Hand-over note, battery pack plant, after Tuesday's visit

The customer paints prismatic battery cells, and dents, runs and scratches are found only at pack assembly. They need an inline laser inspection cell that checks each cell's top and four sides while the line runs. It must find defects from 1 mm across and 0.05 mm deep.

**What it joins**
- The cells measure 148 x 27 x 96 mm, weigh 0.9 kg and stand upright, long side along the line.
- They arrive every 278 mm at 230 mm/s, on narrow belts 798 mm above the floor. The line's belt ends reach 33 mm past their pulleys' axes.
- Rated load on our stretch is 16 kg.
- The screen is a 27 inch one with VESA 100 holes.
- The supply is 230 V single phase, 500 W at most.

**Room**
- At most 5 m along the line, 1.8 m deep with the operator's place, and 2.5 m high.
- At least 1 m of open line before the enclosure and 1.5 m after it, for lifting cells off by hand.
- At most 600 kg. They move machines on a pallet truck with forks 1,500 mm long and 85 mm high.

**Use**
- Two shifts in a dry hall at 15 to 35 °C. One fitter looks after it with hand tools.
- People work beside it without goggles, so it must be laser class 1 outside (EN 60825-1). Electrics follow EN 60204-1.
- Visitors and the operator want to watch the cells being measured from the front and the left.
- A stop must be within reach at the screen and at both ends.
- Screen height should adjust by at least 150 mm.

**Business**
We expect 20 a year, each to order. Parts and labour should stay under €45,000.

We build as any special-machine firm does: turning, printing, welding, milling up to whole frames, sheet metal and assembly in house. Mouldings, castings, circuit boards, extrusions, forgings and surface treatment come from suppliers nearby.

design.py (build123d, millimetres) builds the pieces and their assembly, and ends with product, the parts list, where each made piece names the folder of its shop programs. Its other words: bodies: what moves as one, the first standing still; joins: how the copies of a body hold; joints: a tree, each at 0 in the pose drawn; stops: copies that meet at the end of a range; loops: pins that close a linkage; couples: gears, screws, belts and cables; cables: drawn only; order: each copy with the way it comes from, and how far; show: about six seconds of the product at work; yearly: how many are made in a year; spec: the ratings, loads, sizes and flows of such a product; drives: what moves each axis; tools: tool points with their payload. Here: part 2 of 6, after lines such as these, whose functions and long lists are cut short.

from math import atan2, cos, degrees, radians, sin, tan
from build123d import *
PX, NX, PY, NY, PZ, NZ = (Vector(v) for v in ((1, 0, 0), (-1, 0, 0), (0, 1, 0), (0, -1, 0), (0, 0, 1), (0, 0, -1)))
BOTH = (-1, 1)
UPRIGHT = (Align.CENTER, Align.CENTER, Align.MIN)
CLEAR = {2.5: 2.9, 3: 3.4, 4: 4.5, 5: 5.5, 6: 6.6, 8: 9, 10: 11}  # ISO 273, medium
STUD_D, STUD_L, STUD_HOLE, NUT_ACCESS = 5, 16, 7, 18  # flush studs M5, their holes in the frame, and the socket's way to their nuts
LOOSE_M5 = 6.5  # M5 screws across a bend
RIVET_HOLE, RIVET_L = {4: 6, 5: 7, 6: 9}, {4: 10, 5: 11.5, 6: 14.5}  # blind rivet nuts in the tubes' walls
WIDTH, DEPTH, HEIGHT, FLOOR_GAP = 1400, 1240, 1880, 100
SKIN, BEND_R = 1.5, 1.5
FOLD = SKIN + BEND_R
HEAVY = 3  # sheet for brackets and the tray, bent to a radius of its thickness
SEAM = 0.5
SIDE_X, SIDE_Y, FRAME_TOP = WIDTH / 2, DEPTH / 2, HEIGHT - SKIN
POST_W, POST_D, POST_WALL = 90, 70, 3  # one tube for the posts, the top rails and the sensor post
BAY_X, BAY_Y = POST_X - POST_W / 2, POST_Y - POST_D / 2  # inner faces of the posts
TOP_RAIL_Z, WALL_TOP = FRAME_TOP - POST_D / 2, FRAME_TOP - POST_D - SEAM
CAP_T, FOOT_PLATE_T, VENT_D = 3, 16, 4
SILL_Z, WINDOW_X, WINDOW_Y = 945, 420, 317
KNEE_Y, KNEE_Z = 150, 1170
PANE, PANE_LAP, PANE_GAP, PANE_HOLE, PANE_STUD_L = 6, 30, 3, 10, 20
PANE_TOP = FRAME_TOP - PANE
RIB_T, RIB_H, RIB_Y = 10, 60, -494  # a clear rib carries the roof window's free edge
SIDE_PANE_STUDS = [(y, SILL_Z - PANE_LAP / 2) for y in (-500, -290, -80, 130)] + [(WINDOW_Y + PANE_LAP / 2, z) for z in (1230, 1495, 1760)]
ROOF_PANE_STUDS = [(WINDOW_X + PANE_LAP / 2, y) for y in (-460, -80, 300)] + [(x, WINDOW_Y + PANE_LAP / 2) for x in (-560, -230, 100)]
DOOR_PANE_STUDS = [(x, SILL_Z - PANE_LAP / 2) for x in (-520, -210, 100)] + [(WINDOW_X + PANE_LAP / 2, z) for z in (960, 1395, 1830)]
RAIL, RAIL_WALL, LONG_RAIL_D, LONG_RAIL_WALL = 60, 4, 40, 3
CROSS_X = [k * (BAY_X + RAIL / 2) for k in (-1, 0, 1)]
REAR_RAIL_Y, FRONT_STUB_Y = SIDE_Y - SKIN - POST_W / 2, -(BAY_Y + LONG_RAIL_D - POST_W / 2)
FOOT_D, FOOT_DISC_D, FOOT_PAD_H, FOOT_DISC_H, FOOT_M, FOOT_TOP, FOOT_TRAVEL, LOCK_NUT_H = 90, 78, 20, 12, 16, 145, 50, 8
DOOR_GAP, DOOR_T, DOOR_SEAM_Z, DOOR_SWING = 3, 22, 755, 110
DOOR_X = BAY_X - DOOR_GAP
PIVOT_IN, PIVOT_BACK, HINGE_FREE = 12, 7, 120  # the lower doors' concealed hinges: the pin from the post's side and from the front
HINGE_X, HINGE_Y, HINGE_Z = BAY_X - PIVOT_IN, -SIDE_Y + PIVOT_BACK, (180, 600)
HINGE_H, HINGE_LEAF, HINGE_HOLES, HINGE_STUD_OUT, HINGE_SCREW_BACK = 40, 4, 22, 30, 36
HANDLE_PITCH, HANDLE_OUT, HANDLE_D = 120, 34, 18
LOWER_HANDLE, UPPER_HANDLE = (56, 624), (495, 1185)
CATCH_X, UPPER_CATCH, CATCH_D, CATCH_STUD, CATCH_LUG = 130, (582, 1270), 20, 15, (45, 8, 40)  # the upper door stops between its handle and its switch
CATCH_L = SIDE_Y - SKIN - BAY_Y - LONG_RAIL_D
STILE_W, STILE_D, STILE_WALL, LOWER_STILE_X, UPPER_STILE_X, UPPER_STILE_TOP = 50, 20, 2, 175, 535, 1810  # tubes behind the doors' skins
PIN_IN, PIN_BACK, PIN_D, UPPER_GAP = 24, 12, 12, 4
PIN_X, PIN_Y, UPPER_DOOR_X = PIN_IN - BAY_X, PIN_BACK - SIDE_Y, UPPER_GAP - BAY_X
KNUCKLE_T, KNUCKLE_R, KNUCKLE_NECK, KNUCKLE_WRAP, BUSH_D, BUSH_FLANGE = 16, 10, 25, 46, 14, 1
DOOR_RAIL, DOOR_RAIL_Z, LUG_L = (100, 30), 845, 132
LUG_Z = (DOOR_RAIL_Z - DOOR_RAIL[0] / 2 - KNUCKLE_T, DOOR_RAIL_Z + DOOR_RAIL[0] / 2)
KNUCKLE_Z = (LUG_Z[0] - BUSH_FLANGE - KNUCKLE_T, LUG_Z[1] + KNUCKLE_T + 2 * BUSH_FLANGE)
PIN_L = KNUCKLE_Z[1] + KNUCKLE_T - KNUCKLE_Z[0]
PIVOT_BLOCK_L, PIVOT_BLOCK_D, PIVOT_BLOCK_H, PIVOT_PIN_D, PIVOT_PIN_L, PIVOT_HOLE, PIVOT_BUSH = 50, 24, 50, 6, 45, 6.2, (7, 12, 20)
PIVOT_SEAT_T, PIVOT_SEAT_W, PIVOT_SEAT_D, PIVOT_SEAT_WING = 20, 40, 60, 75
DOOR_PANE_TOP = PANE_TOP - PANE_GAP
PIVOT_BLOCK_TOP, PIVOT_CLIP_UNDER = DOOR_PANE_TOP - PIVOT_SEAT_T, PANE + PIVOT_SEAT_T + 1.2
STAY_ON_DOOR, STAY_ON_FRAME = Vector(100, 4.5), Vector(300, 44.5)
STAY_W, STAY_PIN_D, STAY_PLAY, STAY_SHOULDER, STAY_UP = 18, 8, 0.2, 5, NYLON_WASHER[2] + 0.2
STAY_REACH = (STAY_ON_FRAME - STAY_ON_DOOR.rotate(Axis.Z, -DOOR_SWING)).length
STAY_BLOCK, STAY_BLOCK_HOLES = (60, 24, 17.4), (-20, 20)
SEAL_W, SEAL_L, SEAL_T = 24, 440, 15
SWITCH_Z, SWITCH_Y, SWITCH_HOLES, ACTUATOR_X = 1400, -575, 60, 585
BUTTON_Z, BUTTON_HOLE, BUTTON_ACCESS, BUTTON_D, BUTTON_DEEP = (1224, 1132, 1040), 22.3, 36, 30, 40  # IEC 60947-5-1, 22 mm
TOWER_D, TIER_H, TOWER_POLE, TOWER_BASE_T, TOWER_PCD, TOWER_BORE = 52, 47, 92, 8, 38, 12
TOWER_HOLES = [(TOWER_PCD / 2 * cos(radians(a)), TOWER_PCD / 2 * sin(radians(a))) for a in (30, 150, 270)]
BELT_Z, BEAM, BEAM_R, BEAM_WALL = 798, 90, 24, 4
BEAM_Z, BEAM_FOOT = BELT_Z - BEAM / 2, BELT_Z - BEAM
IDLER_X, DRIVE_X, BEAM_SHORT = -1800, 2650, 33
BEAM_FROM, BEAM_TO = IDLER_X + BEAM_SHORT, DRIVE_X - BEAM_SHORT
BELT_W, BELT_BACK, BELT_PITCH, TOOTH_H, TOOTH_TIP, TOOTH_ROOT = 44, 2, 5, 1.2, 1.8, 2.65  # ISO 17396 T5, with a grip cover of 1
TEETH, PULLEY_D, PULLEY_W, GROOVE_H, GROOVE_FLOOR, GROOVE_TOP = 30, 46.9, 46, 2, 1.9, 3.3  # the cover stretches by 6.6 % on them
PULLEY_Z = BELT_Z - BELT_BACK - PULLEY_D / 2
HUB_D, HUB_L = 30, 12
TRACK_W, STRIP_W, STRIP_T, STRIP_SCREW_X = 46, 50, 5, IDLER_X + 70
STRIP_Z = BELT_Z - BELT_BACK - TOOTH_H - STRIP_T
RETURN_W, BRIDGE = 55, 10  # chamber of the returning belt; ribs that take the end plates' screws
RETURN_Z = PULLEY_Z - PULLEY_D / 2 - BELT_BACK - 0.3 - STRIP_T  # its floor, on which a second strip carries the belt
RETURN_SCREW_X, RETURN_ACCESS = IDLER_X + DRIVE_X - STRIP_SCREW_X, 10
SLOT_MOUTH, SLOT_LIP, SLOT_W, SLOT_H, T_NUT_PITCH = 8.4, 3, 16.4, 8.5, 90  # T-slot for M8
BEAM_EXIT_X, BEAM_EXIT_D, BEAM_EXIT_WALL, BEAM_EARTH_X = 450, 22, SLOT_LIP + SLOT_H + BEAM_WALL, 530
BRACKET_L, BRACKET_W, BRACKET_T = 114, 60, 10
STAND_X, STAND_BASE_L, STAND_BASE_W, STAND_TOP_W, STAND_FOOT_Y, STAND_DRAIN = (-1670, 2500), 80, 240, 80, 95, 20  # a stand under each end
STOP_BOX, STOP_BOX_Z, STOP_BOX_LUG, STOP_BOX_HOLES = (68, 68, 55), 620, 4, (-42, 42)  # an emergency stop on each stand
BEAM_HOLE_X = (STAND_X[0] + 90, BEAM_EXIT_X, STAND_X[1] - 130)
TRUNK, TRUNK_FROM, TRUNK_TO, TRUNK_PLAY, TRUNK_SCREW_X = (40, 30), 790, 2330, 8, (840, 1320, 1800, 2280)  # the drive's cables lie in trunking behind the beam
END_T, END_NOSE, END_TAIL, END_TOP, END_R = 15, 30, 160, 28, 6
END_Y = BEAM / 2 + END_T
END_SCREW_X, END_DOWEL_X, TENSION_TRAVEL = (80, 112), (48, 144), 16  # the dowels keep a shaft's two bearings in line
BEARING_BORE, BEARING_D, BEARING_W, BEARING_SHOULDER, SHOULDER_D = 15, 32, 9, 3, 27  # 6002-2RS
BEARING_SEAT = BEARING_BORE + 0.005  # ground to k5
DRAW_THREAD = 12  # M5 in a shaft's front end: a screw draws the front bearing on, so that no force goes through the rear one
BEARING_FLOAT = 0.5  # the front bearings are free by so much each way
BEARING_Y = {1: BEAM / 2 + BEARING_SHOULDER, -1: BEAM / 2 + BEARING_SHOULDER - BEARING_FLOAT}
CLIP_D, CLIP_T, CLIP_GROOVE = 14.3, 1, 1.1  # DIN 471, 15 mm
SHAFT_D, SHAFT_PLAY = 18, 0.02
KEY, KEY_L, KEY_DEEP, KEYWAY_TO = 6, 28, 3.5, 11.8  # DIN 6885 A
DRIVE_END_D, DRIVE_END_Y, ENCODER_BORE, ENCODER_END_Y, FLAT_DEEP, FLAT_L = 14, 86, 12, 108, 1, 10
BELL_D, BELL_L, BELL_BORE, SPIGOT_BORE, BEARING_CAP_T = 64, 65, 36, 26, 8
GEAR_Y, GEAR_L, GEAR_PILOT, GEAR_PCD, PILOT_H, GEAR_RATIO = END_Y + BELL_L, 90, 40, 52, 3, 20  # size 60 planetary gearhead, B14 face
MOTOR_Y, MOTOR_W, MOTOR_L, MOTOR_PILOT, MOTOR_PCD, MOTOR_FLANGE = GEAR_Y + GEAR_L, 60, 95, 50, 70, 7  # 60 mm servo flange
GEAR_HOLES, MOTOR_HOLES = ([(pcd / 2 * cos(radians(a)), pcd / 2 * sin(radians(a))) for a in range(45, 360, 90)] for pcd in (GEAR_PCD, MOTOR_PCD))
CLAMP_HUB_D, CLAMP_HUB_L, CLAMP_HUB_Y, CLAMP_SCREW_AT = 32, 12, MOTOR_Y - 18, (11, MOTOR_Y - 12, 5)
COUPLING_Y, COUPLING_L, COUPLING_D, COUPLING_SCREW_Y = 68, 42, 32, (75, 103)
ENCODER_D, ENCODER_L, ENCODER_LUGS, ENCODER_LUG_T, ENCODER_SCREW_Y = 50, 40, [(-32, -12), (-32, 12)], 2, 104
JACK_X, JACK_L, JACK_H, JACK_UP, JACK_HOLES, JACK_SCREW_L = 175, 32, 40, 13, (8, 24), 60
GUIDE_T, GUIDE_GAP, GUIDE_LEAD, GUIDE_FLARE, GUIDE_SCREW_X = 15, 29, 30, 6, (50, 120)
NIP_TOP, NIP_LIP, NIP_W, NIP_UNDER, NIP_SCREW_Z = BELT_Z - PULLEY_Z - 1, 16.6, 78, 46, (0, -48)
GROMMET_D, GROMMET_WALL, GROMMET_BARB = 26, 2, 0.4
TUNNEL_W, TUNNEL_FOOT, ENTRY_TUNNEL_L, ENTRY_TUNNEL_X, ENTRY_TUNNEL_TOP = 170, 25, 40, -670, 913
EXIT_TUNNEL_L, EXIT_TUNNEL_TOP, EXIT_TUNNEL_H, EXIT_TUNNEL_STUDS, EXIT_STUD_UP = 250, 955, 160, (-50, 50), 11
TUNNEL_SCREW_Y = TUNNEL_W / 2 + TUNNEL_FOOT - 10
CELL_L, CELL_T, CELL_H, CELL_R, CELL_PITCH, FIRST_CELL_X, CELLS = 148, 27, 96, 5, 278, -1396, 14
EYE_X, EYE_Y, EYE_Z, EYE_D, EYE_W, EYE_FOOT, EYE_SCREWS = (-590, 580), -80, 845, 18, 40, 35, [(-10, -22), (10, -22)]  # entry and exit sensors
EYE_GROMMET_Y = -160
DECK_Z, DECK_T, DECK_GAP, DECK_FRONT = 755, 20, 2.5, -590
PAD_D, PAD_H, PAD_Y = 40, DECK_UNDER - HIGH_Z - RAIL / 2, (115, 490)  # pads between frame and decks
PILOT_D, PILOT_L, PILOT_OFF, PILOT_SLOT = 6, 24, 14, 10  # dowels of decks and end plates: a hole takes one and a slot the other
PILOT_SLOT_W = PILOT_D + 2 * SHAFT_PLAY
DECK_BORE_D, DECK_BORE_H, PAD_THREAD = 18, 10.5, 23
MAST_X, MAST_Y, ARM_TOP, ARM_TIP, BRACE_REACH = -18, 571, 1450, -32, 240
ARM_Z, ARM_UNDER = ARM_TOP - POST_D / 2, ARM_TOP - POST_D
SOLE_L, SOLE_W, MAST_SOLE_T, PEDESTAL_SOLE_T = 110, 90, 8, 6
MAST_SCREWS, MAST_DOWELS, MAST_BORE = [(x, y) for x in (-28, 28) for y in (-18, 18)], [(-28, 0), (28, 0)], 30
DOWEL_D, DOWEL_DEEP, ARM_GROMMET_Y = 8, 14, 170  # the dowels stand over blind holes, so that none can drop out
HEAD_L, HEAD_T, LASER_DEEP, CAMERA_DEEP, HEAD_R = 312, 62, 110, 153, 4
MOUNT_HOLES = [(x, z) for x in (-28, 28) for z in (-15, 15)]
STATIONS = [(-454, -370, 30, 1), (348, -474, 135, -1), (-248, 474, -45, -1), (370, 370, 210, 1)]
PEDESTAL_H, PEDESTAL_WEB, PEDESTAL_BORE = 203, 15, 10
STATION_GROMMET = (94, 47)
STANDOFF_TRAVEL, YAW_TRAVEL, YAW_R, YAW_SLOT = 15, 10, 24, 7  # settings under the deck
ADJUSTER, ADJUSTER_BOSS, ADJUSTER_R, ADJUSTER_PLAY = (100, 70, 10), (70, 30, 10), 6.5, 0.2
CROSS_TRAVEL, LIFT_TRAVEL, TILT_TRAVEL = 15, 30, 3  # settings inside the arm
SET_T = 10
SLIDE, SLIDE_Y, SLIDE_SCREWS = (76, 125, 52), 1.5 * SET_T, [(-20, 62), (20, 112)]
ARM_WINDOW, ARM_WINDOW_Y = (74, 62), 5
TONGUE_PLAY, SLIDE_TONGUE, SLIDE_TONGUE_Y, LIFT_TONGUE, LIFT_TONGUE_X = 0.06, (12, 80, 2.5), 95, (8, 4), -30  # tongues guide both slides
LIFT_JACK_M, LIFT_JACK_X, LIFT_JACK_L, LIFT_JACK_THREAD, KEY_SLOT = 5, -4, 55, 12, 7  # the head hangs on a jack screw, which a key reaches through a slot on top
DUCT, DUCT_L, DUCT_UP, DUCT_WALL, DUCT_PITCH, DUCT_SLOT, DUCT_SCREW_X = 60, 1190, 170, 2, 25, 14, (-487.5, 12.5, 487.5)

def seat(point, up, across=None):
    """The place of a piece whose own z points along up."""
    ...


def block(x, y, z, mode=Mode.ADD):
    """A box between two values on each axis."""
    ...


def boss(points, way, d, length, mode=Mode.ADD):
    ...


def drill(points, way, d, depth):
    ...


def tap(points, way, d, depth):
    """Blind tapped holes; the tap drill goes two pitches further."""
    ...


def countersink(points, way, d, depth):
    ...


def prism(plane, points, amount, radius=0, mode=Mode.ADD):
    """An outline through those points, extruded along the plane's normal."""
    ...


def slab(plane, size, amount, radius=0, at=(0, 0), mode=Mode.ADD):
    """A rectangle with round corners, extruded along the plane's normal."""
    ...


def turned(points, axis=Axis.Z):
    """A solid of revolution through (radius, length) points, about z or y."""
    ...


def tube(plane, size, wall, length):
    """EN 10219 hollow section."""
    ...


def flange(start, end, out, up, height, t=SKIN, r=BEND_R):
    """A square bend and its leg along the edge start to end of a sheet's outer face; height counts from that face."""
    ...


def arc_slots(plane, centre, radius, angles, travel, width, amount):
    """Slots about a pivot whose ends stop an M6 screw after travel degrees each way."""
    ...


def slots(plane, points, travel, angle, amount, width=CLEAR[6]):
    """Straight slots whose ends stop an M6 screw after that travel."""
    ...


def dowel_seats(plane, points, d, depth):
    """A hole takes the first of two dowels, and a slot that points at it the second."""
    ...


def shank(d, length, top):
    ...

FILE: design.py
def make_side_window():
    """It is bent hot round the front corner and stands on the short post."""
    front, step = SKIN + 2 * PANE - SIDE_Y, 4 - BAY_Y
    sill, rear, under_rail = SILL_Z - PANE_LAP, WINDOW_Y + PANE_LAP, WALL_TOP - 13
    with BuildPart() as pane:
        prism(Plane.YZ, [(front, SILL_Z), (step, SILL_Z), (step, sill), (KNEE_Y + PANE_LAP / 2, sill), (rear, KNEE_Z - 10), (rear, under_rail),
                         (WINDOW_Y - PANE_GAP, under_rail), (WINDOW_Y - PANE_GAP, PANE_TOP), (front, PANE_TOP)], PANE)
        flange((0, front, SILL_Z), (0, front, PANE_TOP), NY, PX, POST_W, PANE, PANE)
        drill([(0, y, z) for y, z in SIDE_PANE_STUDS], PX, PANE_HOLE, PANE)
    return pane.part


def make_roof_window():
    left, stub, rear = SKIN - SIDE_X, FRONT_STUB_Y + POST_W / 2 + PANE_GAP, WINDOW_Y + PANE_LAP
    with BuildPart() as pane:
        prism(Plane.XY, [(left, -SIDE_Y), (WINDOW_X - PANE_GAP, -SIDE_Y), (WINDOW_X - PANE_GAP, stub), (WINDOW_X + PANE_LAP, stub), (WINDOW_X + PANE_LAP, rear),
                         (PANE_GAP - BAY_X, rear), (PANE_GAP - BAY_X, WINDOW_Y - PANE_GAP), (left, WINDOW_Y - PANE_GAP)], PANE, 3)
        drill([(x, y, 0) for x, y in ROOF_PANE_STUDS], PZ, PANE_HOLE, PANE)
        drill([(PIN_X, PIN_Y, 0)], PZ, PIVOT_HOLE, PANE)
    return pane.part


def make_roof_rib():
    with BuildPart() as rib:
        block((SKIN + PANE - SIDE_X, WINDOW_X + PANE_LAP), (0, RIB_T), (-RIB_H, 0))
    return rib.part


def make_pivot_seat():
    """It is cemented under the roof window and behind the side window, and holds the pin that steadies the door's window"""
    right, left, behind, rear = PIVOT_SEAT_W - DOOR_X, -DOOR_X - PIVOT_SEAT_WING, SKIN + PANE - SIDE_Y, PIVOT_SEAT_D - SIDE_Y
    with BuildPart() as holder:
        prism(Plane.XY, [(-DOOR_X, -SIDE_Y), (right, -SIDE_Y), (right, rear), (left, rear), (left, behind), (-DOOR_X, behind)], -PIVOT_SEAT_T, 2)
        drill([(PIN_X, PIN_Y, 0)], NZ, PIVOT_HOLE, PIVOT_SEAT_T)
    return holder.part


# ================================================================ Doors
def hinge_studs(sx):
    return [(sx * (HINGE_X - HINGE_STUD_OUT), z + s * HINGE_HOLES / 2) for z in HINGE_Z for s in BOTH]


def handle_holes(x, z):
    return [(x, z + s * HANDLE_PITCH / 2) for s in BOTH]


def actuator_studs():
    return [(ACTUATOR_X, SWITCH_Z + s * SWITCH_HOLES / 2) for s in BOTH]


def lower_door(sx):
    meeting, foot, top = sx * (DOOR_GAP / 2 + FOLD), FLOOR_GAP + FOLD, DOOR_SEAM_Z - DOOR_GAP / 2 - FOLD
    with BuildPart() as door:
        block((meeting, sx * DOOR_X), (0, SKIN), (foot, top))
        flange((meeting, 0, foot + SKIN), (meeting, 0, top - SKIN), sx * NX, PY, DOOR_T)
        for z, out in ((foot, NZ), (top, PZ)):
            flange((meeting + sx * SKIN, 0, z), (sx * DOOR_X, 0, z), out, PY, DOOR_T)
        drill([(x, 0, z) for x, z in hinge_studs(sx)], PY, STUD_D, SKIN)
        drill([(x, 0, z) for x, z in handle_holes(sx * LOWER_HANDLE[0], LOWER_HANDLE[1])], PY, CLEAR[6], SKIN)
    return door.part


def make_left_door():
    return lower_door(-1)


def make_right_door():
    return lower_door(1)


def make_upper_door():
    right, foot, top, past_lug = DOOR_X - FOLD, DOOR_SEAM_Z + DOOR_GAP / 2 + FOLD, HEIGHT - FOLD, PIN_X + LUG_L
    with BuildPart() as door:
        prism(Plane.XZ, [(UPPER_DOOR_X, foot - FOLD), (past_lug - FOLD, foot - FOLD), (past_lug - FOLD, foot), (right, foot), (right, top), (WINDOW_X, top),
                         (WINDOW_X, SILL_Z), (UPPER_DOOR_X, SILL_Z)], -SKIN)
        flange((past_lug, 0, foot), (right - SKIN, 0, foot), NZ, PY, DOOR_T)
        flange((right, 0, foot + SKIN), (right, 0, top - SKIN), PX, PY, DOOR_T)
        flange((WINDOW_X, 0, top), (right - SKIN, 0, top), PZ, PY, DOOR_T)
        drill([(x, 0, z) for x, z in DOOR_PANE_STUDS + actuator_studs()], PY, STUD_D, SKIN)
        drill([(x, 0, z) for x, z in handle_holes(*UPPER_HANDLE)], PY, CLEAR[6], SKIN)
    return door.part


def door_tube(length):
    with BuildPart() as stiffener:
        tube(Plane.XY, (STILE_W, STILE_D), STILE_WALL, length)
    return stiffener.part


def make_lower_door_stile():
    return door_tube(DOOR_SEAM_Z - DOOR_GAP / 2 - FLOOR_GAP - 2 * FOLD)


def make_lower_door_rail():
    """It leads the stay's pull to the hinge; the origin is on the door's axis, on top of the rail."""
    with BuildPart() as rail:
        tube(Plane.YZ.shift_origin((0, 0, -STILE_W / 2)), (STILE_D, STILE_W), STILE_WALL, HINGE_X - LOWER_STILE_X - STILE_W / 2)
        drill([(STAY_ON_DOOR.X, 0, 0)], NZ, RIVET_HOLE[6], STILE_WALL)
    return rail.part


def make_upper_door_rail():
    with BuildPart() as rail:
        tube(Plane.XY, DOOR_RAIL, STILE_WALL, UPPER_STILE_X + STILE_W / 2 - PIN_X - PIN_D)
    return rail.part


def make_upper_door_stile():
    return door_tube(UPPER_STILE_TOP - LUG_Z[1])


def make_door_window():
    sill, right, left = SILL_Z - PANE_LAP, WINDOW_X + PANE_LAP, UPPER_DOOR_X
    notch_x, notch_z, over_knuckle = left + PIVOT_BLOCK_L + SEAM, PIVOT_BLOCK_TOP - PIVOT_BLOCK_H / 2, KNUCKLE_Z[1] + KNUCKLE_T + PANE_GAP
    with BuildPart() as pane:
        with BuildSketch(Plane.XZ) as outline:
            Polygon((left, over_knuckle), (notch_x, over_knuckle), (notch_x, sill), (right, sill), (right, DOOR_PANE_TOP), (notch_x, DOOR_PANE_TOP), (notch_x, notch_z),
                    (left, notch_z), align=None)
            fillet(outline.vertices().sort_by_distance((notch_x, over_knuckle))[0], PANE)
        extrude(outline.sketch, PANE, dir=PY)
        drill([(x, 0, z) for x, z in DOOR_PANE_STUDS], PY, PANE_HOLE, PANE)
    return pane.part


def make_pivot_block():
    """It is cemented on the window's corner and holds the rubber bush"""
    with BuildPart() as pivot:
        block((0, PIVOT_BLOCK_L), (0, PIVOT_BLOCK_D), (-PIVOT_BLOCK_H, 0))
        block((0, PIVOT_BLOCK_L), (0, SKIN + PANE), (-PIVOT_BLOCK_H, -PIVOT_BLOCK_H / 2), Mode.SUBTRACT)
        drill([(PIN_IN - UPPER_GAP, PIN_BACK, 0)], NZ, *PIVOT_BUSH[1:])
    return pivot.part


def make_pivot_pin():
    """It hangs by its head, and a clip under the seat keeps it in."""
    r, groove = PIVOT_PIN_D / 2, -PIVOT_CLIP_UNDER
    with BuildPart() as pin:
        turned([*shank(PIVOT_PIN_D, PIVOT_PIN_L, groove), (2.5, groove), (2.5, groove + 0.75), (r, groove + 0.75), (r, 0), (5, 0), (5, 1.5), (4.5, 2), (0, 2)])
    return pin.part


def make_hinge_knuckle():
    """The origin is on the pin. Its neck passes behind the door's swinging edge, and its foot is welded round the post's corner."""
    rear, lean = POST_D + SKIN - PIN_BACK, radians(DOOR_SWING - 90)
    edge = Vector(-KNUCKLE_R * cos(lean), KNUCKLE_R * sin(lean))
    with BuildPart() as knuckle:
        prism(Plane.XY, [tuple(edge)[:2], (edge.X + (KNUCKLE_NECK - edge.Y) * tan(lean), KNUCKLE_NECK), (-PIN_IN, KNUCKLE_NECK), (-PIN_IN, rear), (-PIN_IN - KNUCKLE_WRAP, rear),
                         (-PIN_IN - KNUCKLE_WRAP, rear + KNUCKLE_T), (-8, rear + KNUCKLE_T), (20, KNUCKLE_NECK + 5), (KNUCKLE_R, 0)], KNUCKLE_T)
        Cylinder(KNUCKLE_R, KNUCKLE_T, align=UPRIGHT)
        Hole(BUSH_D / 2)
    return knuckle.part


def make_hinge_lug():
    """The origin is on the pin, which a set screw holds; the lower lug carries the stay too."""
    front = SKIN - PIN_BACK
    with BuildPart() as lug:
        block((-PIN_D, LUG_L - PIN_D), (front, front + DOOR_RAIL[1]), (0, KNUCKLE_T))
        Hole(PIN_D / 2)
        drill([STAY_ON_DOOR], PZ, 6, KNUCKLE_T)
        drill([(0, front + DOOR_RAIL[1], KNUCKLE_T / 2)], NY, 6, front + DOOR_RAIL[1])
    return lug.part


def make_hinge_pin():
    with BuildPart() as pin:
        Cylinder((PIN_D - SHAFT_PLAY) / 2, PIN_L, align=UPRIGHT)
        chamfer(pin.edges().filter_by(GeomType.CIRCLE), 1)
    return pin.part


def make_door_stay():
    """The origin is on the door's pin; the frame's pin meets the slot's far end when the door is open."""
    width = STAY_PIN_D + STAY_PLAY
    near, far = (STAY_ON_FRAME - STAY_ON_DOOR).length - 10, STAY_REACH - STAY_PLAY / 2
    with BuildPart() as stay:
        with BuildSketch():
            with Locations((far / 2, 0)):
                SlotCenterToCenter(far, STAY_W)
            with Locations(((near + far) / 2, 0)):
                SlotCenterToCenter(far - near, width, mode=Mode.SUBTRACT)
            Circle(width / 2, mode=Mode.SUBTRACT)
        extrude(amount=HEAVY)
    return stay.part


def make_stay_block():
    """It stands on the front deck and carries the pin of the upper door's stay."""
    with BuildPart() as post:
        slab(Plane.XY, STAY_BLOCK[:2], STAY_BLOCK[2], 3)
        drill([(x, 0, 0) for x in (0, *STAY_BLOCK_HOLES)], PZ, 6, STAY_BLOCK[2])
    return post.part


def make_catch_lug():
    """The origin is on the post's face, level with the magnet."""
    long, thick, high = CATCH_LUG
    with BuildPart() as lug:
        block((-long, 0), (0, thick), (-high / 2, high / 2))
        fillet(lug.edges().filter_by(Axis.Y).group_by(Axis.X)[0], 8)
        drill([(UPPER_CATCH[0] - BAY_X, 0, 0)], PY, 6, thick)
    return lug.part


def make_hinge_frame_leaf():
    """The origin is on the pin. The stay stops the door before its skin meets the slanted arm."""
    reach, post, half = PIVOT_BACK - SKIN, -PIVOT_IN, HINGE_H / 2
    with BuildPart() as leaf:
        boss([(0, 0, -half / 2)], PZ, 10, half)
        prism(Plane.XY.rotated((0, 0, 180 - HINGE_FREE)).offset(-half / 2), [(0, -4), (24, -4), (24, reach), (3, reach), (0, 3)], half)
        block((post, 12), (19, 25), (-half / 2, half / 2))
        block((post, post + HINGE_LEAF), (19, HINGE_SCREW_BACK + 10), (-half, half))
        Hole(3.05)
        for s in BOTH:  # open slots, which slide under the screws' heads
            slab(Plane.YZ.offset(post), (30 + CLEAR[5], CLEAR[5]), HINGE_LEAF, 2.7, (HINGE_SCREW_BACK + 15, s * HINGE_HOLES / 2), Mode.SUBTRACT)
    return leaf.part


def make_hinge_door_leaf():
    skin, half = SKIN - PIVOT_BACK, HINGE_H / 2
    with BuildPart() as leaf:
        block((0, HINGE_STUD_OUT + 10), (skin, skin + HINGE_LEAF), (-half, half))
        boss([(0, 0, -half)], PZ, 10, HINGE_H)
        block((-6, 8), (-6, 6), (-half / 2 - 0.1, half / 2 + 0.1), Mode.SUBTRACT)
        boss([(0, 0, -half)], PZ, 6, HINGE_H)
        drill([(HINGE_STUD_OUT, skin, s * HINGE_HOLES / 2) for s in BOTH], PY, CLEAR[5] + 0.5, HINGE_LEAF)
    return leaf.part


def make_handle():
    half = HANDLE_PITCH / 2
    with BuildPart() as handle:
        with BuildLine(Plane.YZ) as bow:
            FilletPolyline((0, -half), (-HANDLE_OUT, -half), (-HANDLE_OUT, half), (0, half), radius=HANDLE_D + 2)
        with BuildSketch(Plane.XZ):
            with Locations((0, -half)):
                Ellipse(HANDLE_D / 2 + 1.5, HANDLE_D / 2 - 1)
        sweep(path=bow.line)
        drill([(0, 0, s * half) for s in BOTH], NY, 6, 12)
    return handle.part


def make_magnet_catch():
    with BuildPart() as catch:
        turned([*shank(6, CATCH_STUD, 0), (CATCH_D / 2, 0), (CATCH_D / 2, CATCH_L), (0, CATCH_L)])
    return catch.part


def make_door_seal():
    """A foam strip on the front mullion; both lower doors press their edges into it"""
    with BuildPart() as seal:
        block((-SEAL_W / 2, SEAL_W / 2), (-SEAL_T, 0), (0, SEAL_L))
    return seal.part


def make_door_switch():
    with BuildPart() as switch:
        slab(Plane.YZ, (28, 80), -22, 3)
        drill([(0, 0, s * SWITCH_HOLES / 2) for s in BOTH], NX, CLEAR[4], 22)
    return switch.part


def make_door_actuator():
    with BuildPart() as actuator:
        slab(Plane.XZ, (24, 80), -6, 3)
        slab(Plane.XZ, (24, 40), -25, 3)
        drill([(0, 0, s * SWITCH_HOLES / 2) for s in BOTH], PY, CLEAR[5], 6)
    return actuator.part


# ================================================================ Buttons and signal tower
def make_button(mushroom):
    with BuildPart() as button:
        head = [(BUTTON_D / 2, 3), (9, 4), (9, 8), (BUTTON_D / 2 + 1, 9), (BUTTON_D / 2 + 1, 13), (10, 16), (0, 17)] if mushroom else [
            (BUTTON_D / 2, 5), (BUTTON_D / 2 - 2, 7), (11.5, 7), (11.5, 6), (0, 6)]
        turned([(0, -BUTTON_DEEP), (10, -BUTTON_DEEP), (10, -15), (11, -14), (11, 0), (BUTTON_D / 2, 0), *head])
    return button.part


def make_tower_pole():
    with BuildPart() as pole:
        turned([(TOWER_BORE / 2, 0), (TOWER_D / 2, 0), (TOWER_D / 2, TOWER_BASE_T), (13, TOWER_BASE_T), (9, TOWER_BASE_T + 6), (9, TOWER_POLE), (TOWER_BORE / 2, TOWER_POLE)])
        drill([(x, y, 0) for x, y in TOWER_HOLES], PZ, CLEAR[4], TOWER_BASE_T)
    return pole.part


def make_tower_tier():
    with BuildPart() as tier:
        Cylinder(TOWER_D / 2, TIER_H, align=UPRIGHT)
        chamfer(tier.edges().filter_by(GeomType.CIRCLE), 1)
    return tier.part


# ================================================================ Conveyor
def t_slot(mouth):
    """In a sketch: the slot under a face at y = mouth, open toward -y."""
    with Locations((0, mouth + SLOT_LIP / 2)):
        Rectangle(SLOT_MOUTH, SLOT_LIP, mode=Mode.SUBTRACT)
    with Locations((0, mouth + SLOT_LIP + SLOT_H / 2)):
        RectangleRounded(SLOT_W, SLOT_H, 0.5, mode=Mode.SUBTRACT)


def from_ends(distances):
    """So far from the drive pulley, then from the idler."""
    return [DRIVE_X - x for x in distances] + [IDLER_X + x for x in distances]


def make_beam():
    """The belt runs in the channel on top and returns in the chamber below it; the stop buttons' cables lie in the lowest chamber."""
    half, strip, floor = BEAM / 2, STRIP_Z - BEAM_Z, RETURN_Z - BEAM_Z
    with BuildSketch() as chambers:
        RectangleRounded(BEAM - 2 * BEAM_WALL, BEAM - 2 * BEAM_WALL, BEAM_R - BEAM_WALL)
        Rectangle(BEAM, BRIDGE, mode=Mode.SUBTRACT)
        with Locations((0, floor - BEAM_WALL)):
            Rectangle(RETURN_W + 2 * BEAM_WALL, BEAM, align=(Align.CENTER, Align.MIN), mode=Mode.SUBTRACT)
        with Locations((0, -half)):
            Rectangle(SLOT_W + 2 * BEAM_WALL, 2 * (SLOT_LIP + SLOT_H + BEAM_WALL), mode=Mode.SUBTRACT)
        with Locations((0, floor)):
            Rectangle(RETURN_W, strip - BEAM_WALL - floor, align=(Align.CENTER, Align.MIN))
        fillet([v for v in chambers.vertices() if abs(v.X) != half - BEAM_R and abs(v.Y) != half - BEAM_R], 2)
    with BuildPart() as beam:
        with BuildSketch(Plane.YZ.offset(BEAM_FROM)):
            RectangleRounded(BEAM, BEAM, BEAM_R)
            add(chambers.sketch, mode=Mode.SUBTRACT)
            with Locations((0, strip)):
                Rectangle(TRACK_W, BEAM, align=(Align.CENTER, Align.MIN), mode=Mode.SUBTRACT)
                Rectangle(STRIP_W + 0.6, STRIP_T + 0.5, align=(Align.CENTER, Align.MIN), mode=Mode.SUBTRACT)
            t_slot(-half)
        extrude(amount=BEAM_TO - BEAM_FROM)
        for s in BOTH:
            tap([(x, s * half, 0) for x in from_ends(END_SCREW_X) + [IDLER_X + JACK_X + x for x in JACK_HOLES]], s * NY, 6, 12)
            drill([(x, s * half, 0) for x in from_ends(END_DOWEL_X)], s * NY, PILOT_D, PILOT_L / 2)
        tap([(x, half, 0) for x in TRUNK_SCREW_X], NY, 4, 8)
        drill([(STRIP_SCREW_X, 0, strip), (RETURN_SCREW_X, 0, floor)], NZ, 4, BEAM_WALL)
        drill([(RETURN_SCREW_X, 0, strip)], NZ, RETURN_ACCESS, BEAM_WALL)
        drill([(x, 0, -half) for x in BEAM_HOLE_X], PZ, BEAM_EXIT_D, BEAM_EXIT_WALL + 1)
    return beam.part


def make_wear_strip():
    """One screw holds it where the belt runs on, so that it is free to grow."""
    with BuildPart() as strip:
        block((BEAM_FROM, BEAM_TO - 12), (-STRIP_W / 2, STRIP_W / 2), (0, STRIP_T))
        countersink([(STRIP_SCREW_X, 0, STRIP_T)], NZ, 4, STRIP_T)
    return strip.part


def make_belt():
    """The origin is midway between the pulleys. The teeth that lie in the pulleys' grooves are left out"""
    span, r = DRIVE_X - IDLER_X, PULLEY_D / 2
    tooth = ((-TOOTH_ROOT / 2, r), (-TOOTH_TIP / 2, r - TOOTH_H), (TOOTH_TIP / 2, r - TOOTH_H), (TOOTH_ROOT / 2, r))
    run = [(-span / 2, r)] + [(k * BELT_PITCH - span / 2 + a, b) for k in range(4, span // BELT_PITCH - 3) for a, b in tooth] + [(span / 2, r)]
    back = [(-a, -b) for a, b in run]
    inside = Wire([*Wire.make_polygon(run, close=False).edges(), Edge.make_three_point_arc(run[-1], (span / 2 + r, 0), back[0]),
                   *Wire.make_polygon(back, close=False).edges(), Edge.make_three_point_arc(back[-1], (-span / 2 - r, 0), run[0])])
    outside = SlotCenterToCenter(span, PULLEY_D + 2 * BELT_BACK).wire()
    with BuildPart() as belt:
        extrude(Plane.XZ.offset(-BELT_W / 2) * Face(outside, [inside]), BELT_W, dir=NY, clean=False)
    return belt.part


def make_pulley():
    """Cut from T5 toothed bar."""
    root, hub_end = PULLEY_D / 2 - GROOVE_H, -PULLEY_W / 2 - HUB_L
    with BuildPart() as pulley:
        with BuildSketch(Plane.XZ):
            Circle(PULLEY_D / 2)
            with PolarLocations(0, TEETH):
                Polygon((root, -GROOVE_FLOOR / 2), (PULLEY_D / 2, -GROOVE_TOP / 2), (PULLEY_D / 2, GROOVE_TOP / 2), (root, GROOVE_FLOOR / 2), align=None, mode=Mode.SUBTRACT)
        extrude(amount=PULLEY_W / 2, both=True)
        turned([(0, 0), (HUB_D / 2, 0), (HUB_D / 2, hub_end + 0.5), (HUB_D / 2 - 0.5, hub_end), (0, hub_end)], Axis.Y)
        drill([(0, hub_end, 0)], PY, SHAFT_D, PULLEY_W + HUB_L)
        block((-KEY / 2, KEY / 2), (hub_end, PULLEY_W / 2), (0, KEYWAY_TO), Mode.SUBTRACT)
        drill([(HUB_D / 2, hub_end + HUB_L / 2, 0)], NX, 5, HUB_D / 2)
    return pulley.part


def shaft_half(shoulder, end_d, end_y):
    """From the middle outward: pulley seat, bearing seat, circlip groove, and the end."""
    r, seat_r, clip, end_r = (SHAFT_D - SHAFT_PLAY) / 2, BEARING_SEAT / 2, shoulder + BEARING_W, (end_d - SHAFT_PLAY) / 2
    steps = [(r, shoulder - 0.3), (r - 0.3, shoulder), (seat_r, shoulder), (seat_r, clip), (CLIP_D / 2, clip), (CLIP_D / 2, clip + CLIP_GROOVE),
             (seat_r, clip + CLIP_GROOVE), (seat_r, END_Y + 0.5), (end_r if end_d else seat_r - 0.5, END_Y + 1)]
    return steps + ([(end_r, end_y - 0.5), (end_r - 0.5, end_y), (0, end_y)] if end_d else [(0, END_Y + 1)])


def pulley_shaft(front, rear):
    top = (SHAFT_D - SHAFT_PLAY) / 2
    with BuildPart() as shaft:
        turned([(r, -y) for r, y in reversed(shaft_half(BEARING_Y[-1], *front))] + shaft_half(BEARING_Y[1], *rear), Axis.Y)
        with BuildSketch(Plane.XY.offset(top)):
            SlotOverall(KEY_L, KEY, rotation=90)
        extrude(amount=-KEY_DEEP, mode=Mode.SUBTRACT)
        tap([(0, -(front[1] or END_Y + 1), 0)], PY, 5, DRAW_THREAD)
        for d, y in ((front[0], -ENCODER_SCREW_Y), (rear[0], COUPLING_SCREW_Y[0])):
            if d:
                block((-d, d), (y - FLAT_L / 2, y + FLAT_L / 2), (d / 2 - FLAT_DEEP, d), Mode.SUBTRACT)
    return shaft.part


def make_drive_shaft():
    return pulley_shaft((ENCODER_BORE, ENCODER_END_Y), (DRIVE_END_D, DRIVE_END_Y))


def make_idler_shaft():
    return pulley_shaft((0, 0), (0, 0))


def make_key():
    with BuildPart() as key:
        with BuildSketch():
            SlotOverall(KEY_L, KEY, rotation=90)
        extrude(amount=KEY)
    return key.part


def make_circlip():
    with BuildPart() as clip:
        Cylinder(10, CLIP_T, align=UPRIGHT)
        Hole(CLIP_D / 2)
        block((0, 11), (-1, 1), (0, CLIP_T), Mode.SUBTRACT)
    return clip.part


def end_plate(end, side):
    """end: 1 at the drive, -1 at the idler. side: 1 rear, where the bearing is located; -1 front, where it floats. The origin is on the pulley's axis."""
    outer, inward, foot, row = side * END_Y, side * NY, BEAM_FOOT - PULLEY_Z, BEAM_Z - PULLEY_Z
    inner = Plane.XZ.offset(-side * BEAM / 2)
    with BuildPart() as plate:
        slab(inner, (END_NOSE + END_TAIL, END_TOP - foot), -side * END_T, END_R, (end * (END_NOSE - END_TAIL) / 2, (END_TOP + foot) / 2))
        drill([(0, outer, 0)], inward, SHOULDER_D, END_T)
        drill([(0, outer, 0)], inward, BEARING_D, END_T - BEARING_SHOULDER + 2 * BEARING_FLOAT * (side < 0))
        with Locations(seat((0, outer, 0), inward)):
            Cone(BEARING_D / 2 + 0.5, BEARING_D / 2, 0.5, align=UPRIGHT, mode=Mode.SUBTRACT)
        tap([(end * END_NOSE, side * (END_Y - END_T / 2), z) for z in NIP_SCREW_Z], end * NX, 4, 10)
        if end > 0:
            drill([(-x, outer, row) for x in END_SCREW_X], inward, CLEAR[6], END_T)
            drill([(-END_DOWEL_X[0], outer, row)], inward, PILOT_D + SHAFT_PLAY, END_T)
            slots(inner, [(-END_DOWEL_X[1], row)], PILOT_SLOT - PILOT_D, 0, -side * END_T, PILOT_SLOT_W)
        else:
            slots(inner, [(x, row) for x in END_SCREW_X], TENSION_TRAVEL, 0, -side * END_T)
            slots(inner, [(x, row) for x in END_DOWEL_X], TENSION_TRAVEL, 0, -side * END_T, PILOT_SLOT_W)
        tap([(-end * x, side * (END_Y - END_T / 2), END_TOP) for x in GUIDE_SCREW_X], NZ, 5, 12)
        if side > 0 or end < 0:
            drill([(x, outer, z) for x, z in GEAR_HOLES], inward, CLEAR[5] if end > 0 else 5, END_T)
        else:
            tap([(x, outer, z) for x, z in ENCODER_LUGS], inward, 3, 7)
    return plate.part


def make_front_drive_plate():
    return end_plate(1, -1)


def make_rear_drive_plate():
    return end_plate(1, 1)


def make_front_idler_plate():
    return end_plate(-1, -1)


def make_rear_idler_plate():
    return end_plate(-1, 1)


def spigot():
    """It centres in the bearing's seat and bears on the outer ring."""
    r, tip = BEARING_D / 2 - 0.02, BEARING_Y[1] + BEARING_W
    return [(SPIGOT_BORE / 2, tip), (r - 0.4, tip), (r, tip + 0.4), (r, END_Y), (BELL_D / 2 - 0.5, END_Y), (BELL_D / 2, END_Y + 0.5)]

def make_bell_housing():
    with BuildPart() as bell:
        turned([*spigot(), (BELL_D / 2, GEAR_Y - 0.5), (BELL_D / 2 - 0.5, GEAR_Y), (GEAR_PILOT / 2 + 0.5, GEAR_Y), (GEAR_PILOT / 2, GEAR_Y - 0.5),
                (GEAR_PILOT / 2, GEAR_Y - PILOT_H - 1), (BELL_BORE / 2, GEAR_Y - PILOT_H - 1), (BELL_BORE / 2, END_Y + 5), (SPIGOT_BORE / 2, END_Y + 5)], Axis.Y)
        drill([(x, END_Y, z) for x, z in GEAR_HOLES], PY, CLEAR[5], BELL_L)
        drill([(0, y, BELL_D / 2) for y in COUPLING_SCREW_Y], NZ, 8, BELL_D / 2)
    return bell.part


def make_bearing_cap():
    top = END_Y + BEARING_CAP_T
    with BuildPart() as cap:
        turned([*spigot(), (BELL_D / 2, top - 0.5), (BELL_D / 2 - 0.5, top), (0, top), (0, END_Y + 3), (SPIGOT_BORE / 2, END_Y + 3)], Axis.Y)
        drill([(x, END_Y, z) for x, z in GEAR_HOLES], PY, CLEAR[5], BEARING_CAP_T)
    return cap.part


def make_coupling():
    start, end, r = COUPLING_Y, COUPLING_Y + COUPLING_L, COUPLING_D / 2
    folds = [(r - 1 - 2 * (k % 2), start + 14 + 2 * k) for k in range(8)]
    with BuildPart() as coupling:
        turned([(DRIVE_END_D / 2, start), (r, start), (r, start + 14), *folds, (r, end - 14), (r, end), (DRIVE_END_D / 2, end)], Axis.Y)
        drill([(0, y, r) for y in COUPLING_SCREW_Y], NZ, 5, r)
    return coupling.part


def make_gearhead():
    with BuildPart() as case:
        boss([(0, GEAR_Y - PILOT_H, 0)], PY, GEAR_PILOT - 0.03, PILOT_H)
        boss([(0, GEAR_Y, 0)], PY, MOTOR_W, GEAR_L)
        slab(Plane.XZ.offset(-MOTOR_Y), (MOTOR_W, MOTOR_W), 25, 4)
        drill([(0, GEAR_Y - PILOT_H, 0)], PY, 20.1, GEAR_L)
        drill([(0, MOTOR_Y, 0)], NY, MOTOR_PILOT, PILOT_H + 1)
        drill([(0, MOTOR_Y, 0)], NY, CLAMP_HUB_D + 10, MOTOR_Y - CLAMP_HUB_Y + 1)
        drill([CLAMP_SCREW_AT], PZ, 8, MOTOR_W)
        drill([(x, GEAR_Y, z) for x, z in GEAR_HOLES], PY, 5, 12)
        drill([(x, MOTOR_Y, z) for x, z in MOTOR_HOLES], NY, 5, 12)
    return case.part


def make_gearhead_output():
    with BuildPart() as shaft:
        boss([(0, DRIVE_END_Y + 4, 0)], PY, DRIVE_END_D - SHAFT_PLAY, 40)
        boss([(0, GEAR_Y - PILOT_H, 0)], PY, 20, 40)
        block((-8, 8), (COUPLING_SCREW_Y[1] - FLAT_L / 2, COUPLING_SCREW_Y[1] + FLAT_L / 2), (DRIVE_END_D / 2 - FLAT_DEEP, 8), Mode.SUBTRACT)
    return shaft.part


def make_gearhead_input():
    with BuildPart() as sun:
        boss([(0, GEAR_Y - PILOT_H + 40.2, 0)], PY, 20, 40)
        boss([(0, CLAMP_HUB_Y, 0)], PY, CLAMP_HUB_D, CLAMP_HUB_L)
        drill([(0, MOTOR_Y, 0)], NY, DRIVE_END_D, 32)
        block((0, CLAMP_HUB_D), (MOTOR_Y - 32, MOTOR_Y), (-0.5, 0.5), Mode.SUBTRACT)
        drill([CLAMP_SCREW_AT], PZ, 7.5, CLAMP_HUB_D)
        drill([CLAMP_SCREW_AT], NZ, CLEAR[4], CLAMP_SCREW_AT[2])
        drill([CLAMP_SCREW_AT], NZ, 4, CLAMP_HUB_D)
    return sun.part


def make_servo_motor():
    face = Plane.XZ.offset(-MOTOR_Y)
    with BuildPart() as motor:
        slab(face, (MOTOR_W, MOTOR_W), -MOTOR_L, 4)
        drill([(x, MOTOR_Y + MOTOR_FLANGE, z) for x, z in MOTOR_HOLES], PY, 13, MOTOR_L)
        drill([(x, MOTOR_Y, z) for x, z in MOTOR_HOLES], PY, CLEAR[5], MOTOR_FLANGE)
        boss([(0, MOTOR_Y, 0)], NY, MOTOR_PILOT - 0.03, PILOT_H)
        for y in (MOTOR_Y + 30, MOTOR_Y + 70):  # power and feedback sockets
            block((-MOTOR_W / 2 - 14, -MOTOR_W / 2), (y - 10, y + 10), (-10, 10))
        drill([(0, MOTOR_Y - PILOT_H, 0)], PY, DRIVE_END_D + 0.1, MOTOR_L - 15)
        drill([(0, MOTOR_Y + 12, 0)], PY, 31, 50)
    return motor.part


def make_servo_rotor():
    with BuildPart() as rotor:
        boss([(0, MOTOR_Y - 30, 0)], PY, DRIVE_END_D, MOTOR_L + 10)
        boss([(0, MOTOR_Y + 12.2, 0)], PY, 30, 49.6)
    return rotor.part


def make_encoder():
    with BuildPart() as case:
        boss([(0, -END_Y - ENCODER_LUG_T, 0)], NY, ENCODER_D, ENCODER_L - ENCODER_LUG_T - 0.2)
        slab(Plane.XZ.offset(END_Y), (62, 44), ENCODER_LUG_T, 5, (-7, 0))
        drill([(0, -END_Y, 0)], NY, 20.1, ENCODER_L)
        drill([(0, -END_Y, 0)], NY, 34, ENCODER_LUG_T)
        drill([(x, -END_Y, z) for x, z in ENCODER_LUGS], NY, CLEAR[3], ENCODER_LUG_T)
    return case.part


def make_encoder_hub():
    with BuildPart() as hub:
        boss([(0, -END_Y - 3, 0)], NY, 20, ENCODER_L)
        boss([(0, -END_Y - ENCODER_L, 0)], NY, 24, ENCODER_END_Y - END_Y - ENCODER_L)
        drill([(0, -END_Y, 0)], NY, ENCODER_BORE, ENCODER_END_Y)
        drill([(0, -ENCODER_SCREW_Y, 12)], NZ, 4, 12)
    return hub.part


def make_jack_block():
    with BuildPart() as jack:
        block((0, JACK_L), (-END_T / 2, END_T / 2), (-JACK_H / 2, JACK_H / 2))
        drill([(x, END_T / 2, 0) for x in JACK_HOLES], NY, CLEAR[6], END_T)
        drill([(JACK_L, 0, JACK_UP)], NX, 6, JACK_L)
    return jack.part


def make_cell_guide():
    """It centres the cells and shuts the gap beside the pulley. This is the rear one at the infeed; the others are the same piece turned."""
    near = GUIDE_GAP / 2
    with BuildPart() as guide:
        prism(Plane.XY.offset(-GUIDE_T / 2), [(-END_NOSE, END_Y), (-END_NOSE, near + GUIDE_FLARE), (GUIDE_LEAD - END_NOSE, near), (END_TAIL - GUIDE_LEAD, near),
                                              (END_TAIL, near + GUIDE_FLARE), (END_TAIL, END_Y)], GUIDE_T, 3)
        drill([(x, END_Y - END_T / 2, GUIDE_T / 2) for x in GUIDE_SCREW_X], NZ, CLEAR[5], GUIDE_T)
    return guide.part


def nip_cover():
    """Its lip is the dead plate to the next conveyor, 1 under the belt's top and 1.5 from its face; its floor laps under the beam.

    Two like conveyors stand 66 from crown to crown, less than half a cell."""
    fold = 2 * HEAVY
    face, foot, top = END_NOSE + HEAVY, BEAM_FOOT - PULLEY_Z - HEAVY + fold, NIP_TOP - fold
    with BuildPart() as cover:
        block((END_NOSE, face), (-END_Y, END_Y), (foot, top))
        flange((face, -NIP_W / 2, top), (face, NIP_W / 2, top), PZ, NX, NIP_LIP, HEAVY, HEAVY)
        flange((face, -END_Y, foot), (face, END_Y, foot), NZ, NX, face + NIP_UNDER, HEAVY, HEAVY)
        countersink([(face, s * (END_Y - END_T / 2), z) for s in BOTH for z in NIP_SCREW_Z], NX, 4, HEAVY)
    return cover.part


def make_drive_cover():
    return nip_cover()


def make_idler_cover():
    return nip_cover()


def make_conveyor_bracket():
    with BuildPart() as bracket:
        slab(Plane.XY, (BRACKET_L, BRACKET_W), BRACKET_T)
        drill([(s * T_NUT_PITCH / 2, 0, BRACKET_T) for s in BOTH], NZ, CLEAR[8], BRACKET_T)
    return bracket.part


def make_stand_base():
    with BuildPart() as base:
        slab(Plane.XY, (STAND_BASE_L, STAND_BASE_W), FOOT_PLATE_T, 10)
        Hole(STAND_DRAIN / 2)
        drill([(0, s * STAND_FOOT_Y, 0) for s in BOTH], PZ, FOOT_M, FOOT_PLATE_T)
    return base.part


def make_stand_leg():
    with BuildPart() as leg:
        tube(Plane.XY, (RAIL, RAIL), RAIL_WALL, BEAM_FOOT - BRACKET_T - FLOOR_GAP - FOOT_PLATE_T)
        drill([(0, -RAIL / 2, STOP_BOX_Z + z - FLOOR_GAP - FOOT_PLATE_T) for z in STOP_BOX_HOLES], PY, RIVET_HOLE[5], RAIL_WALL)
    return leg.part


def make_stand_top():
    with BuildPart() as top:
        slab(Plane.XY, (BRACKET_L + 6, STAND_TOP_W), BRACKET_T, 8)
        drill([(s * T_NUT_PITCH / 2, 0, 0) for s in BOTH], PZ, CLEAR[8], BRACKET_T)
    return top.part


def make_stop_box():
    """z points out of the stand's leg."""
    with BuildPart() as box:
        slab(Plane.XY, (36, 2 * STOP_BOX_HOLES[1] + 16), STOP_BOX_LUG, 5)
        slab(Plane.XY, STOP_BOX[:2], STOP_BOX[2], 6)
        drill([(0, y, 0) for y in STOP_BOX_HOLES], PZ, CLEAR[5], STOP_BOX_LUG)
    return box.part


def make_stop_knob():
    with BuildPart() as knob:
        turned([(0, 0), (14, 0), (14, 10), (10, 11), (10, 16), (20, 18), (20, 24), (13, 29), (0, 30)])
    return knob.part


def make_trunking():
    """z points out of the beam's side."""
    (wide, high), length, middle = TRUNK, TRUNK_TO - TRUNK_FROM, (TRUNK_FROM + TRUNK_TO) / 2
    with BuildPart() as trunking:
        slab(Plane.XY, (length, wide), high)
        slab(Plane.XY.offset(DUCT_WALL), (length, wide - 2 * DUCT_WALL), high, mode=Mode.SUBTRACT)
        lid_grooves(length, wide, high)
        slots(Plane.XY, [(x - middle, 0) for x in TRUNK_SCREW_X], TRUNK_PLAY, 0, DUCT_WALL, CLEAR[4])
    return trunking.part


def make_entry_tunnel():
    """A hat over the belt behind the left port, standing on both decks"""
    top, half, x, fold = ENTRY_TUNNEL_TOP - DECK_Z, TUNNEL_W / 2, ENTRY_TUNNEL_L / 2, 2 * HEAVY
    with BuildPart() as tunnel:
        block((-x, x), (fold - half, half - fold), (top - HEAVY, top))
        for s in BOTH:
            flange((-x, s * (half - fold), top), (x, s * (half - fold), top), s * PY, NZ, top - fold, HEAVY, HEAVY)
            flange((-x, s * (half - HEAVY), fold), (x, s * (half - HEAVY), fold), NZ, s * PY, TUNNEL_FOOT + HEAVY, HEAVY, HEAVY)
            drill([(0, s * TUNNEL_SCREW_Y, 0)], PZ, LOOSE_M5, HEAVY)
    return tunnel.part


def make_exit_tunnel():
    """A hood on the outside of the right wall; the origin is on the wall, at the hood's top"""
    half = TUNNEL_W / 2 - FOLD
    with BuildPart() as tunnel:
        block((FOLD, EXIT_TUNNEL_L), (-half, half), (-SKIN, 0))
        flange((FOLD, 12 - half, -SKIN), (FOLD, half - 12, -SKIN), NX, PZ, TUNNEL_FOOT + SKIN)
        for s in BOTH:
            flange((FOLD, s * half, 0), (EXIT_TUNNEL_L, s * half, 0), s * PY, NZ, EXIT_TUNNEL_H)
            block((0, FOLD), (s * (TUNNEL_W / 2 - SKIN), s * TUNNEL_W / 2), (-EXIT_TUNNEL_H, -EXIT_TUNNEL_H / 2))  # it bears on the wall
        drill([(0, y, EXIT_STUD_UP) for y in EXIT_TUNNEL_STUDS], PX, STUD_D, SKIN)
    return tunnel.part


def make_eye_bracket():
    eye, fold = EYE_Z - DECK_Z, 2 * HEAVY
    with BuildPart() as bracket:
        block((-EYE_W / 2, EYE_W / 2), (-HEAVY, 0), (fold, eye + EYE_W / 2))
        flange((-EYE_W / 2, 0, fold), (EYE_W / 2, 0, fold), NZ, NY, EYE_FOOT, HEAVY, HEAVY)
        drill([(0, 0, eye)], NY, EYE_D + 0.5, HEAVY)
        drill([(x, y, 0) for x, y in EYE_SCREWS], PZ, CLEAR[5], HEAVY)
    return bracket.part


def make_photo_eye():
    with BuildPart() as eye:
        turned([(0, -45), (6, -45), (6, -36), (EYE_D / 2, -35), (EYE_D / 2, 15), (7, 15), (7, 14), (0, 14)])
    return eye.part


def make_battery_cell():
    with BuildPart() as cell:
        Box(CELL_L, CELL_T, CELL_H, align=UPRIGHT)
        fillet(cell.edges().filter_by(Axis.Z) + cell.edges().group_by(Axis.Z)[-1], CELL_R)
    return cell.part


# ================================================================ Decks, sensor post and pedestals
def station(k):
    """On the deck under a pedestal, with y toward the belt."""
    x, y, aim, _ = STATIONS[k]
    return Plane((x, y, DECK_Z), x_dir=(sin(radians(aim)), -cos(radians(aim)), 0), z_dir=PZ)


def station_grommet(k):
    return station(k).from_local_coords((STATIONS[k][3] * STATION_GROMMET[0], STATION_GROMMET[1], 0))


def deck_screws(sy):
    return [(x, sy * y, DECK_Z) for x in CROSS_X for y in PAD_Y]


def deck_dowels(sy):
    return [(x, sy * (PAD_Y[1] - PILOT_OFF), DECK_Z) for x in CROSS_X[::2]]


def deck(sy):
    """The origin is the cabinet's."""
    x, near, far = SIDE_X - SKIN - DECK_GAP, BEAM / 2 + DECK_GAP, SIDE_Y - SKIN - DECK_GAP if sy > 0 else -DECK_FRONT
    notch_x, notch_y = BAY_X - 4 - 4 * (sy < 0), BAY_Y - 4
    left_x, left_y = (notch_x, notch_y) if sy > 0 else (BAY_X - 48, notch_y - KNUCKLE_T)  # the front deck is lowered past the upper door's knuckles
    outline = [(x, near), (x, notch_y), (notch_x, notch_y), (notch_x, far), (-left_x, far), (-left_x, left_y), (-x, left_y), (-x, near)]
    with BuildPart() as plate:
        prism(Plane.XY.offset(DECK_Z), [(a, sy * b) for a, b in outline], -DECK_T, 7)
        drill(deck_screws(sy), NZ, CLEAR[10], DECK_T)
        drill(deck_screws(sy), NZ, DECK_BORE_D, DECK_BORE_H)
        drill(deck_dowels(sy)[:1], NZ, PILOT_D + SHAFT_PLAY, DECK_T)
        slots(Plane.XY.offset(DECK_Z), [deck_dowels(sy)[1][:2]], PILOT_SLOT - PILOT_D, 0, -DECK_T, PILOT_SLOT_W)
        tap([(ENTRY_TUNNEL_X, sy * TUNNEL_SCREW_Y, DECK_Z)], NZ, 5, 10)
        for k in (k for k, (_, y, _, _) in enumerate(STATIONS) if y * sy > 0):
            slab(station(k), (ADJUSTER_BOSS[0], ADJUSTER_BOSS[1] + 2 * STANDOFF_TRAVEL), -DECK_T, ADJUSTER_R, mode=Mode.SUBTRACT)
            drill([station_grommet(k)], NZ, GROMMET_D, DECK_T)
        if sy > 0:
            for points, d in ((MAST_SCREWS, CLEAR[8]), ([(0, 0)], GROMMET_D)):
                drill([(MAST_X + a, MAST_Y + b, DECK_Z) for a, b in points], NZ, d, DECK_T)
            dowel_seats(Plane.XY.offset(DECK_Z - DOWEL_DEEP), [(MAST_X + a, MAST_Y + b) for a, b in MAST_DOWELS], DOWEL_D, DOWEL_DEEP)
        else:
            tap([(x + a, EYE_Y + b, DECK_Z) for x in EYE_X for a, b in EYE_SCREWS], NZ, 5, 10)
            drill([(x, EYE_GROMMET_Y, DECK_Z) for x in EYE_X], NZ, GROMMET_D, DECK_T)
            drill([STAY_ON_FRAME + (PIN_X + x, PIN_Y, DECK_Z) for x in STAY_BLOCK_HOLES], NZ, CLEAR[6], DECK_T)
    return plate.part


def make_front_deck():
    return deck(-1)


def make_rear_deck():
    return deck(1)


def make_sensor_post_foot():
    with BuildPart() as sole:
        slab(Plane.XY, (SOLE_L, SOLE_W), MAST_SOLE_T, 3)
        Hole(MAST_BORE / 2)
        drill([(x, y, 0) for x, y in MAST_SCREWS], PZ, 8, MAST_SOLE_T)
        drill([(x, y, 0) for x, y in MAST_DOWELS], PZ, DOWEL_D, MAST_SOLE_T)
    return sole.part


def make_sensor_post():
    """The origin is where its axis meets the arm's."""
    length = ARM_Z - DECK_Z - MAST_SOLE_T
    with BuildPart() as post:
        tube(Plane.XY.offset(-length), (POST_W, POST_D), POST_WALL, length + POST_D)
        split(bisect_by=Plane((0, 0, 0), z_dir=PY + NZ))
    return post.part


def make_sensor_arm():
    """The origin is where its axis crosses the belt."""
    under = Plane.XY.offset(-POST_D / 2)
    with BuildPart() as arm:
        tube(Plane.XZ.offset(-MAST_Y - POST_D), (POST_W, POST_D), POST_WALL, MAST_Y + POST_D - ARM_TIP)
        split(bisect_by=Plane((0, MAST_Y, 0), z_dir=NY + PZ))
        slab(under, ARM_WINDOW, POST_WALL, 4, (0, ARM_WINDOW_Y), Mode.SUBTRACT)
        slots(under, SLIDE_SCREWS, 2 * CROSS_TRAVEL, 90, POST_WALL)
        slots(under, [(0, SLIDE_TONGUE_Y)], SLIDE_TONGUE[1] + 2 * CROSS_TRAVEL - 4, 90, POST_WALL, SLIDE_TONGUE[0])
        slots(Plane.XY.offset(POST_D / 2), [(LIFT_JACK_X, SET_T)], 2 * CROSS_TRAVEL, 90, -POST_WALL, KEY_SLOT)
        drill([(POST_W / 2, ARM_GROMMET_Y, 0)], NX, GROMMET_D, POST_WALL)
    return arm.part


def brace_length():
    """Along its axis, between the post's front and the arm's underside."""
    return BRACE_REACH / cos(radians(45)) - POST_D


def make_brace():
    half = brace_length() / 2
    with BuildPart() as brace:
        tube(Plane.XY.offset(-half - POST_D), (POST_W, POST_D), POST_WALL, 2 * (half + POST_D))
        split(bisect_by=Plane((0, 0, half), z_dir=NY + NZ))
        split(bisect_by=Plane((0, 0, -half), z_dir=NY + PZ))
        drill([(0, POST_D / 2, 0)], NY, VENT_D, POST_WALL)
    return brace.part


def make_pedestal():
    """The origin is on the deck; the head is screwed on from behind."""
    level = PEDESTAL_H - HEAD_T / 2
    holes = [(x, -POST_D / 2, level + z) for x, z in MOUNT_HOLES]
    with BuildPart() as pedestal:
        slab(Plane.XY.offset(PEDESTAL_SOLE_T), (POST_W, POST_D), PEDESTAL_H - PEDESTAL_SOLE_T, 3)
        drill(holes, PY, CLEAR[5], POST_D)
        drill(holes, PY, PEDESTAL_BORE, POST_D - PEDESTAL_WEB)
        tap([(s * YAW_R, 0, PEDESTAL_SOLE_T) for s in BOTH], PZ, 6, 14)
        drill([(0, 0, PEDESTAL_SOLE_T)], PZ, DOWEL_D, DOWEL_DEEP)
    return pedestal.part


def make_pedestal_foot():
    with BuildPart() as sole:
        slab(Plane.XY, (SOLE_L, SOLE_W), PEDESTAL_SOLE_T, 3)
        Hole(DOWEL_D / 2 + 0.15)
        drill([(s * YAW_R, 0, 0) for s in BOTH], PZ, CLEAR[6], PEDESTAL_SOLE_T)
    return sole.part


def make_adjusting_plate():
    """Its boss slides in the deck's window; the origin is on the deck's underside."""
    with BuildPart() as plate:
        slab(Plane.XY, ADJUSTER[:2], -ADJUSTER[2], ADJUSTER_R)
        slab(Plane.XY, (ADJUSTER_BOSS[0] - ADJUSTER_PLAY, ADJUSTER_BOSS[1]), ADJUSTER_BOSS[2], ADJUSTER_R + 1)
        drill([(0, 0, ADJUSTER_BOSS[2])], NZ, DOWEL_D + 0.1, DOWEL_DEEP)
        arc_slots(Plane.XY.offset(-ADJUSTER[2]), (0, 0), YAW_R, (0, 180), YAW_TRAVEL, YAW_SLOT, ADJUSTER[2] + ADJUSTER_BOSS[2])
    return plate.part
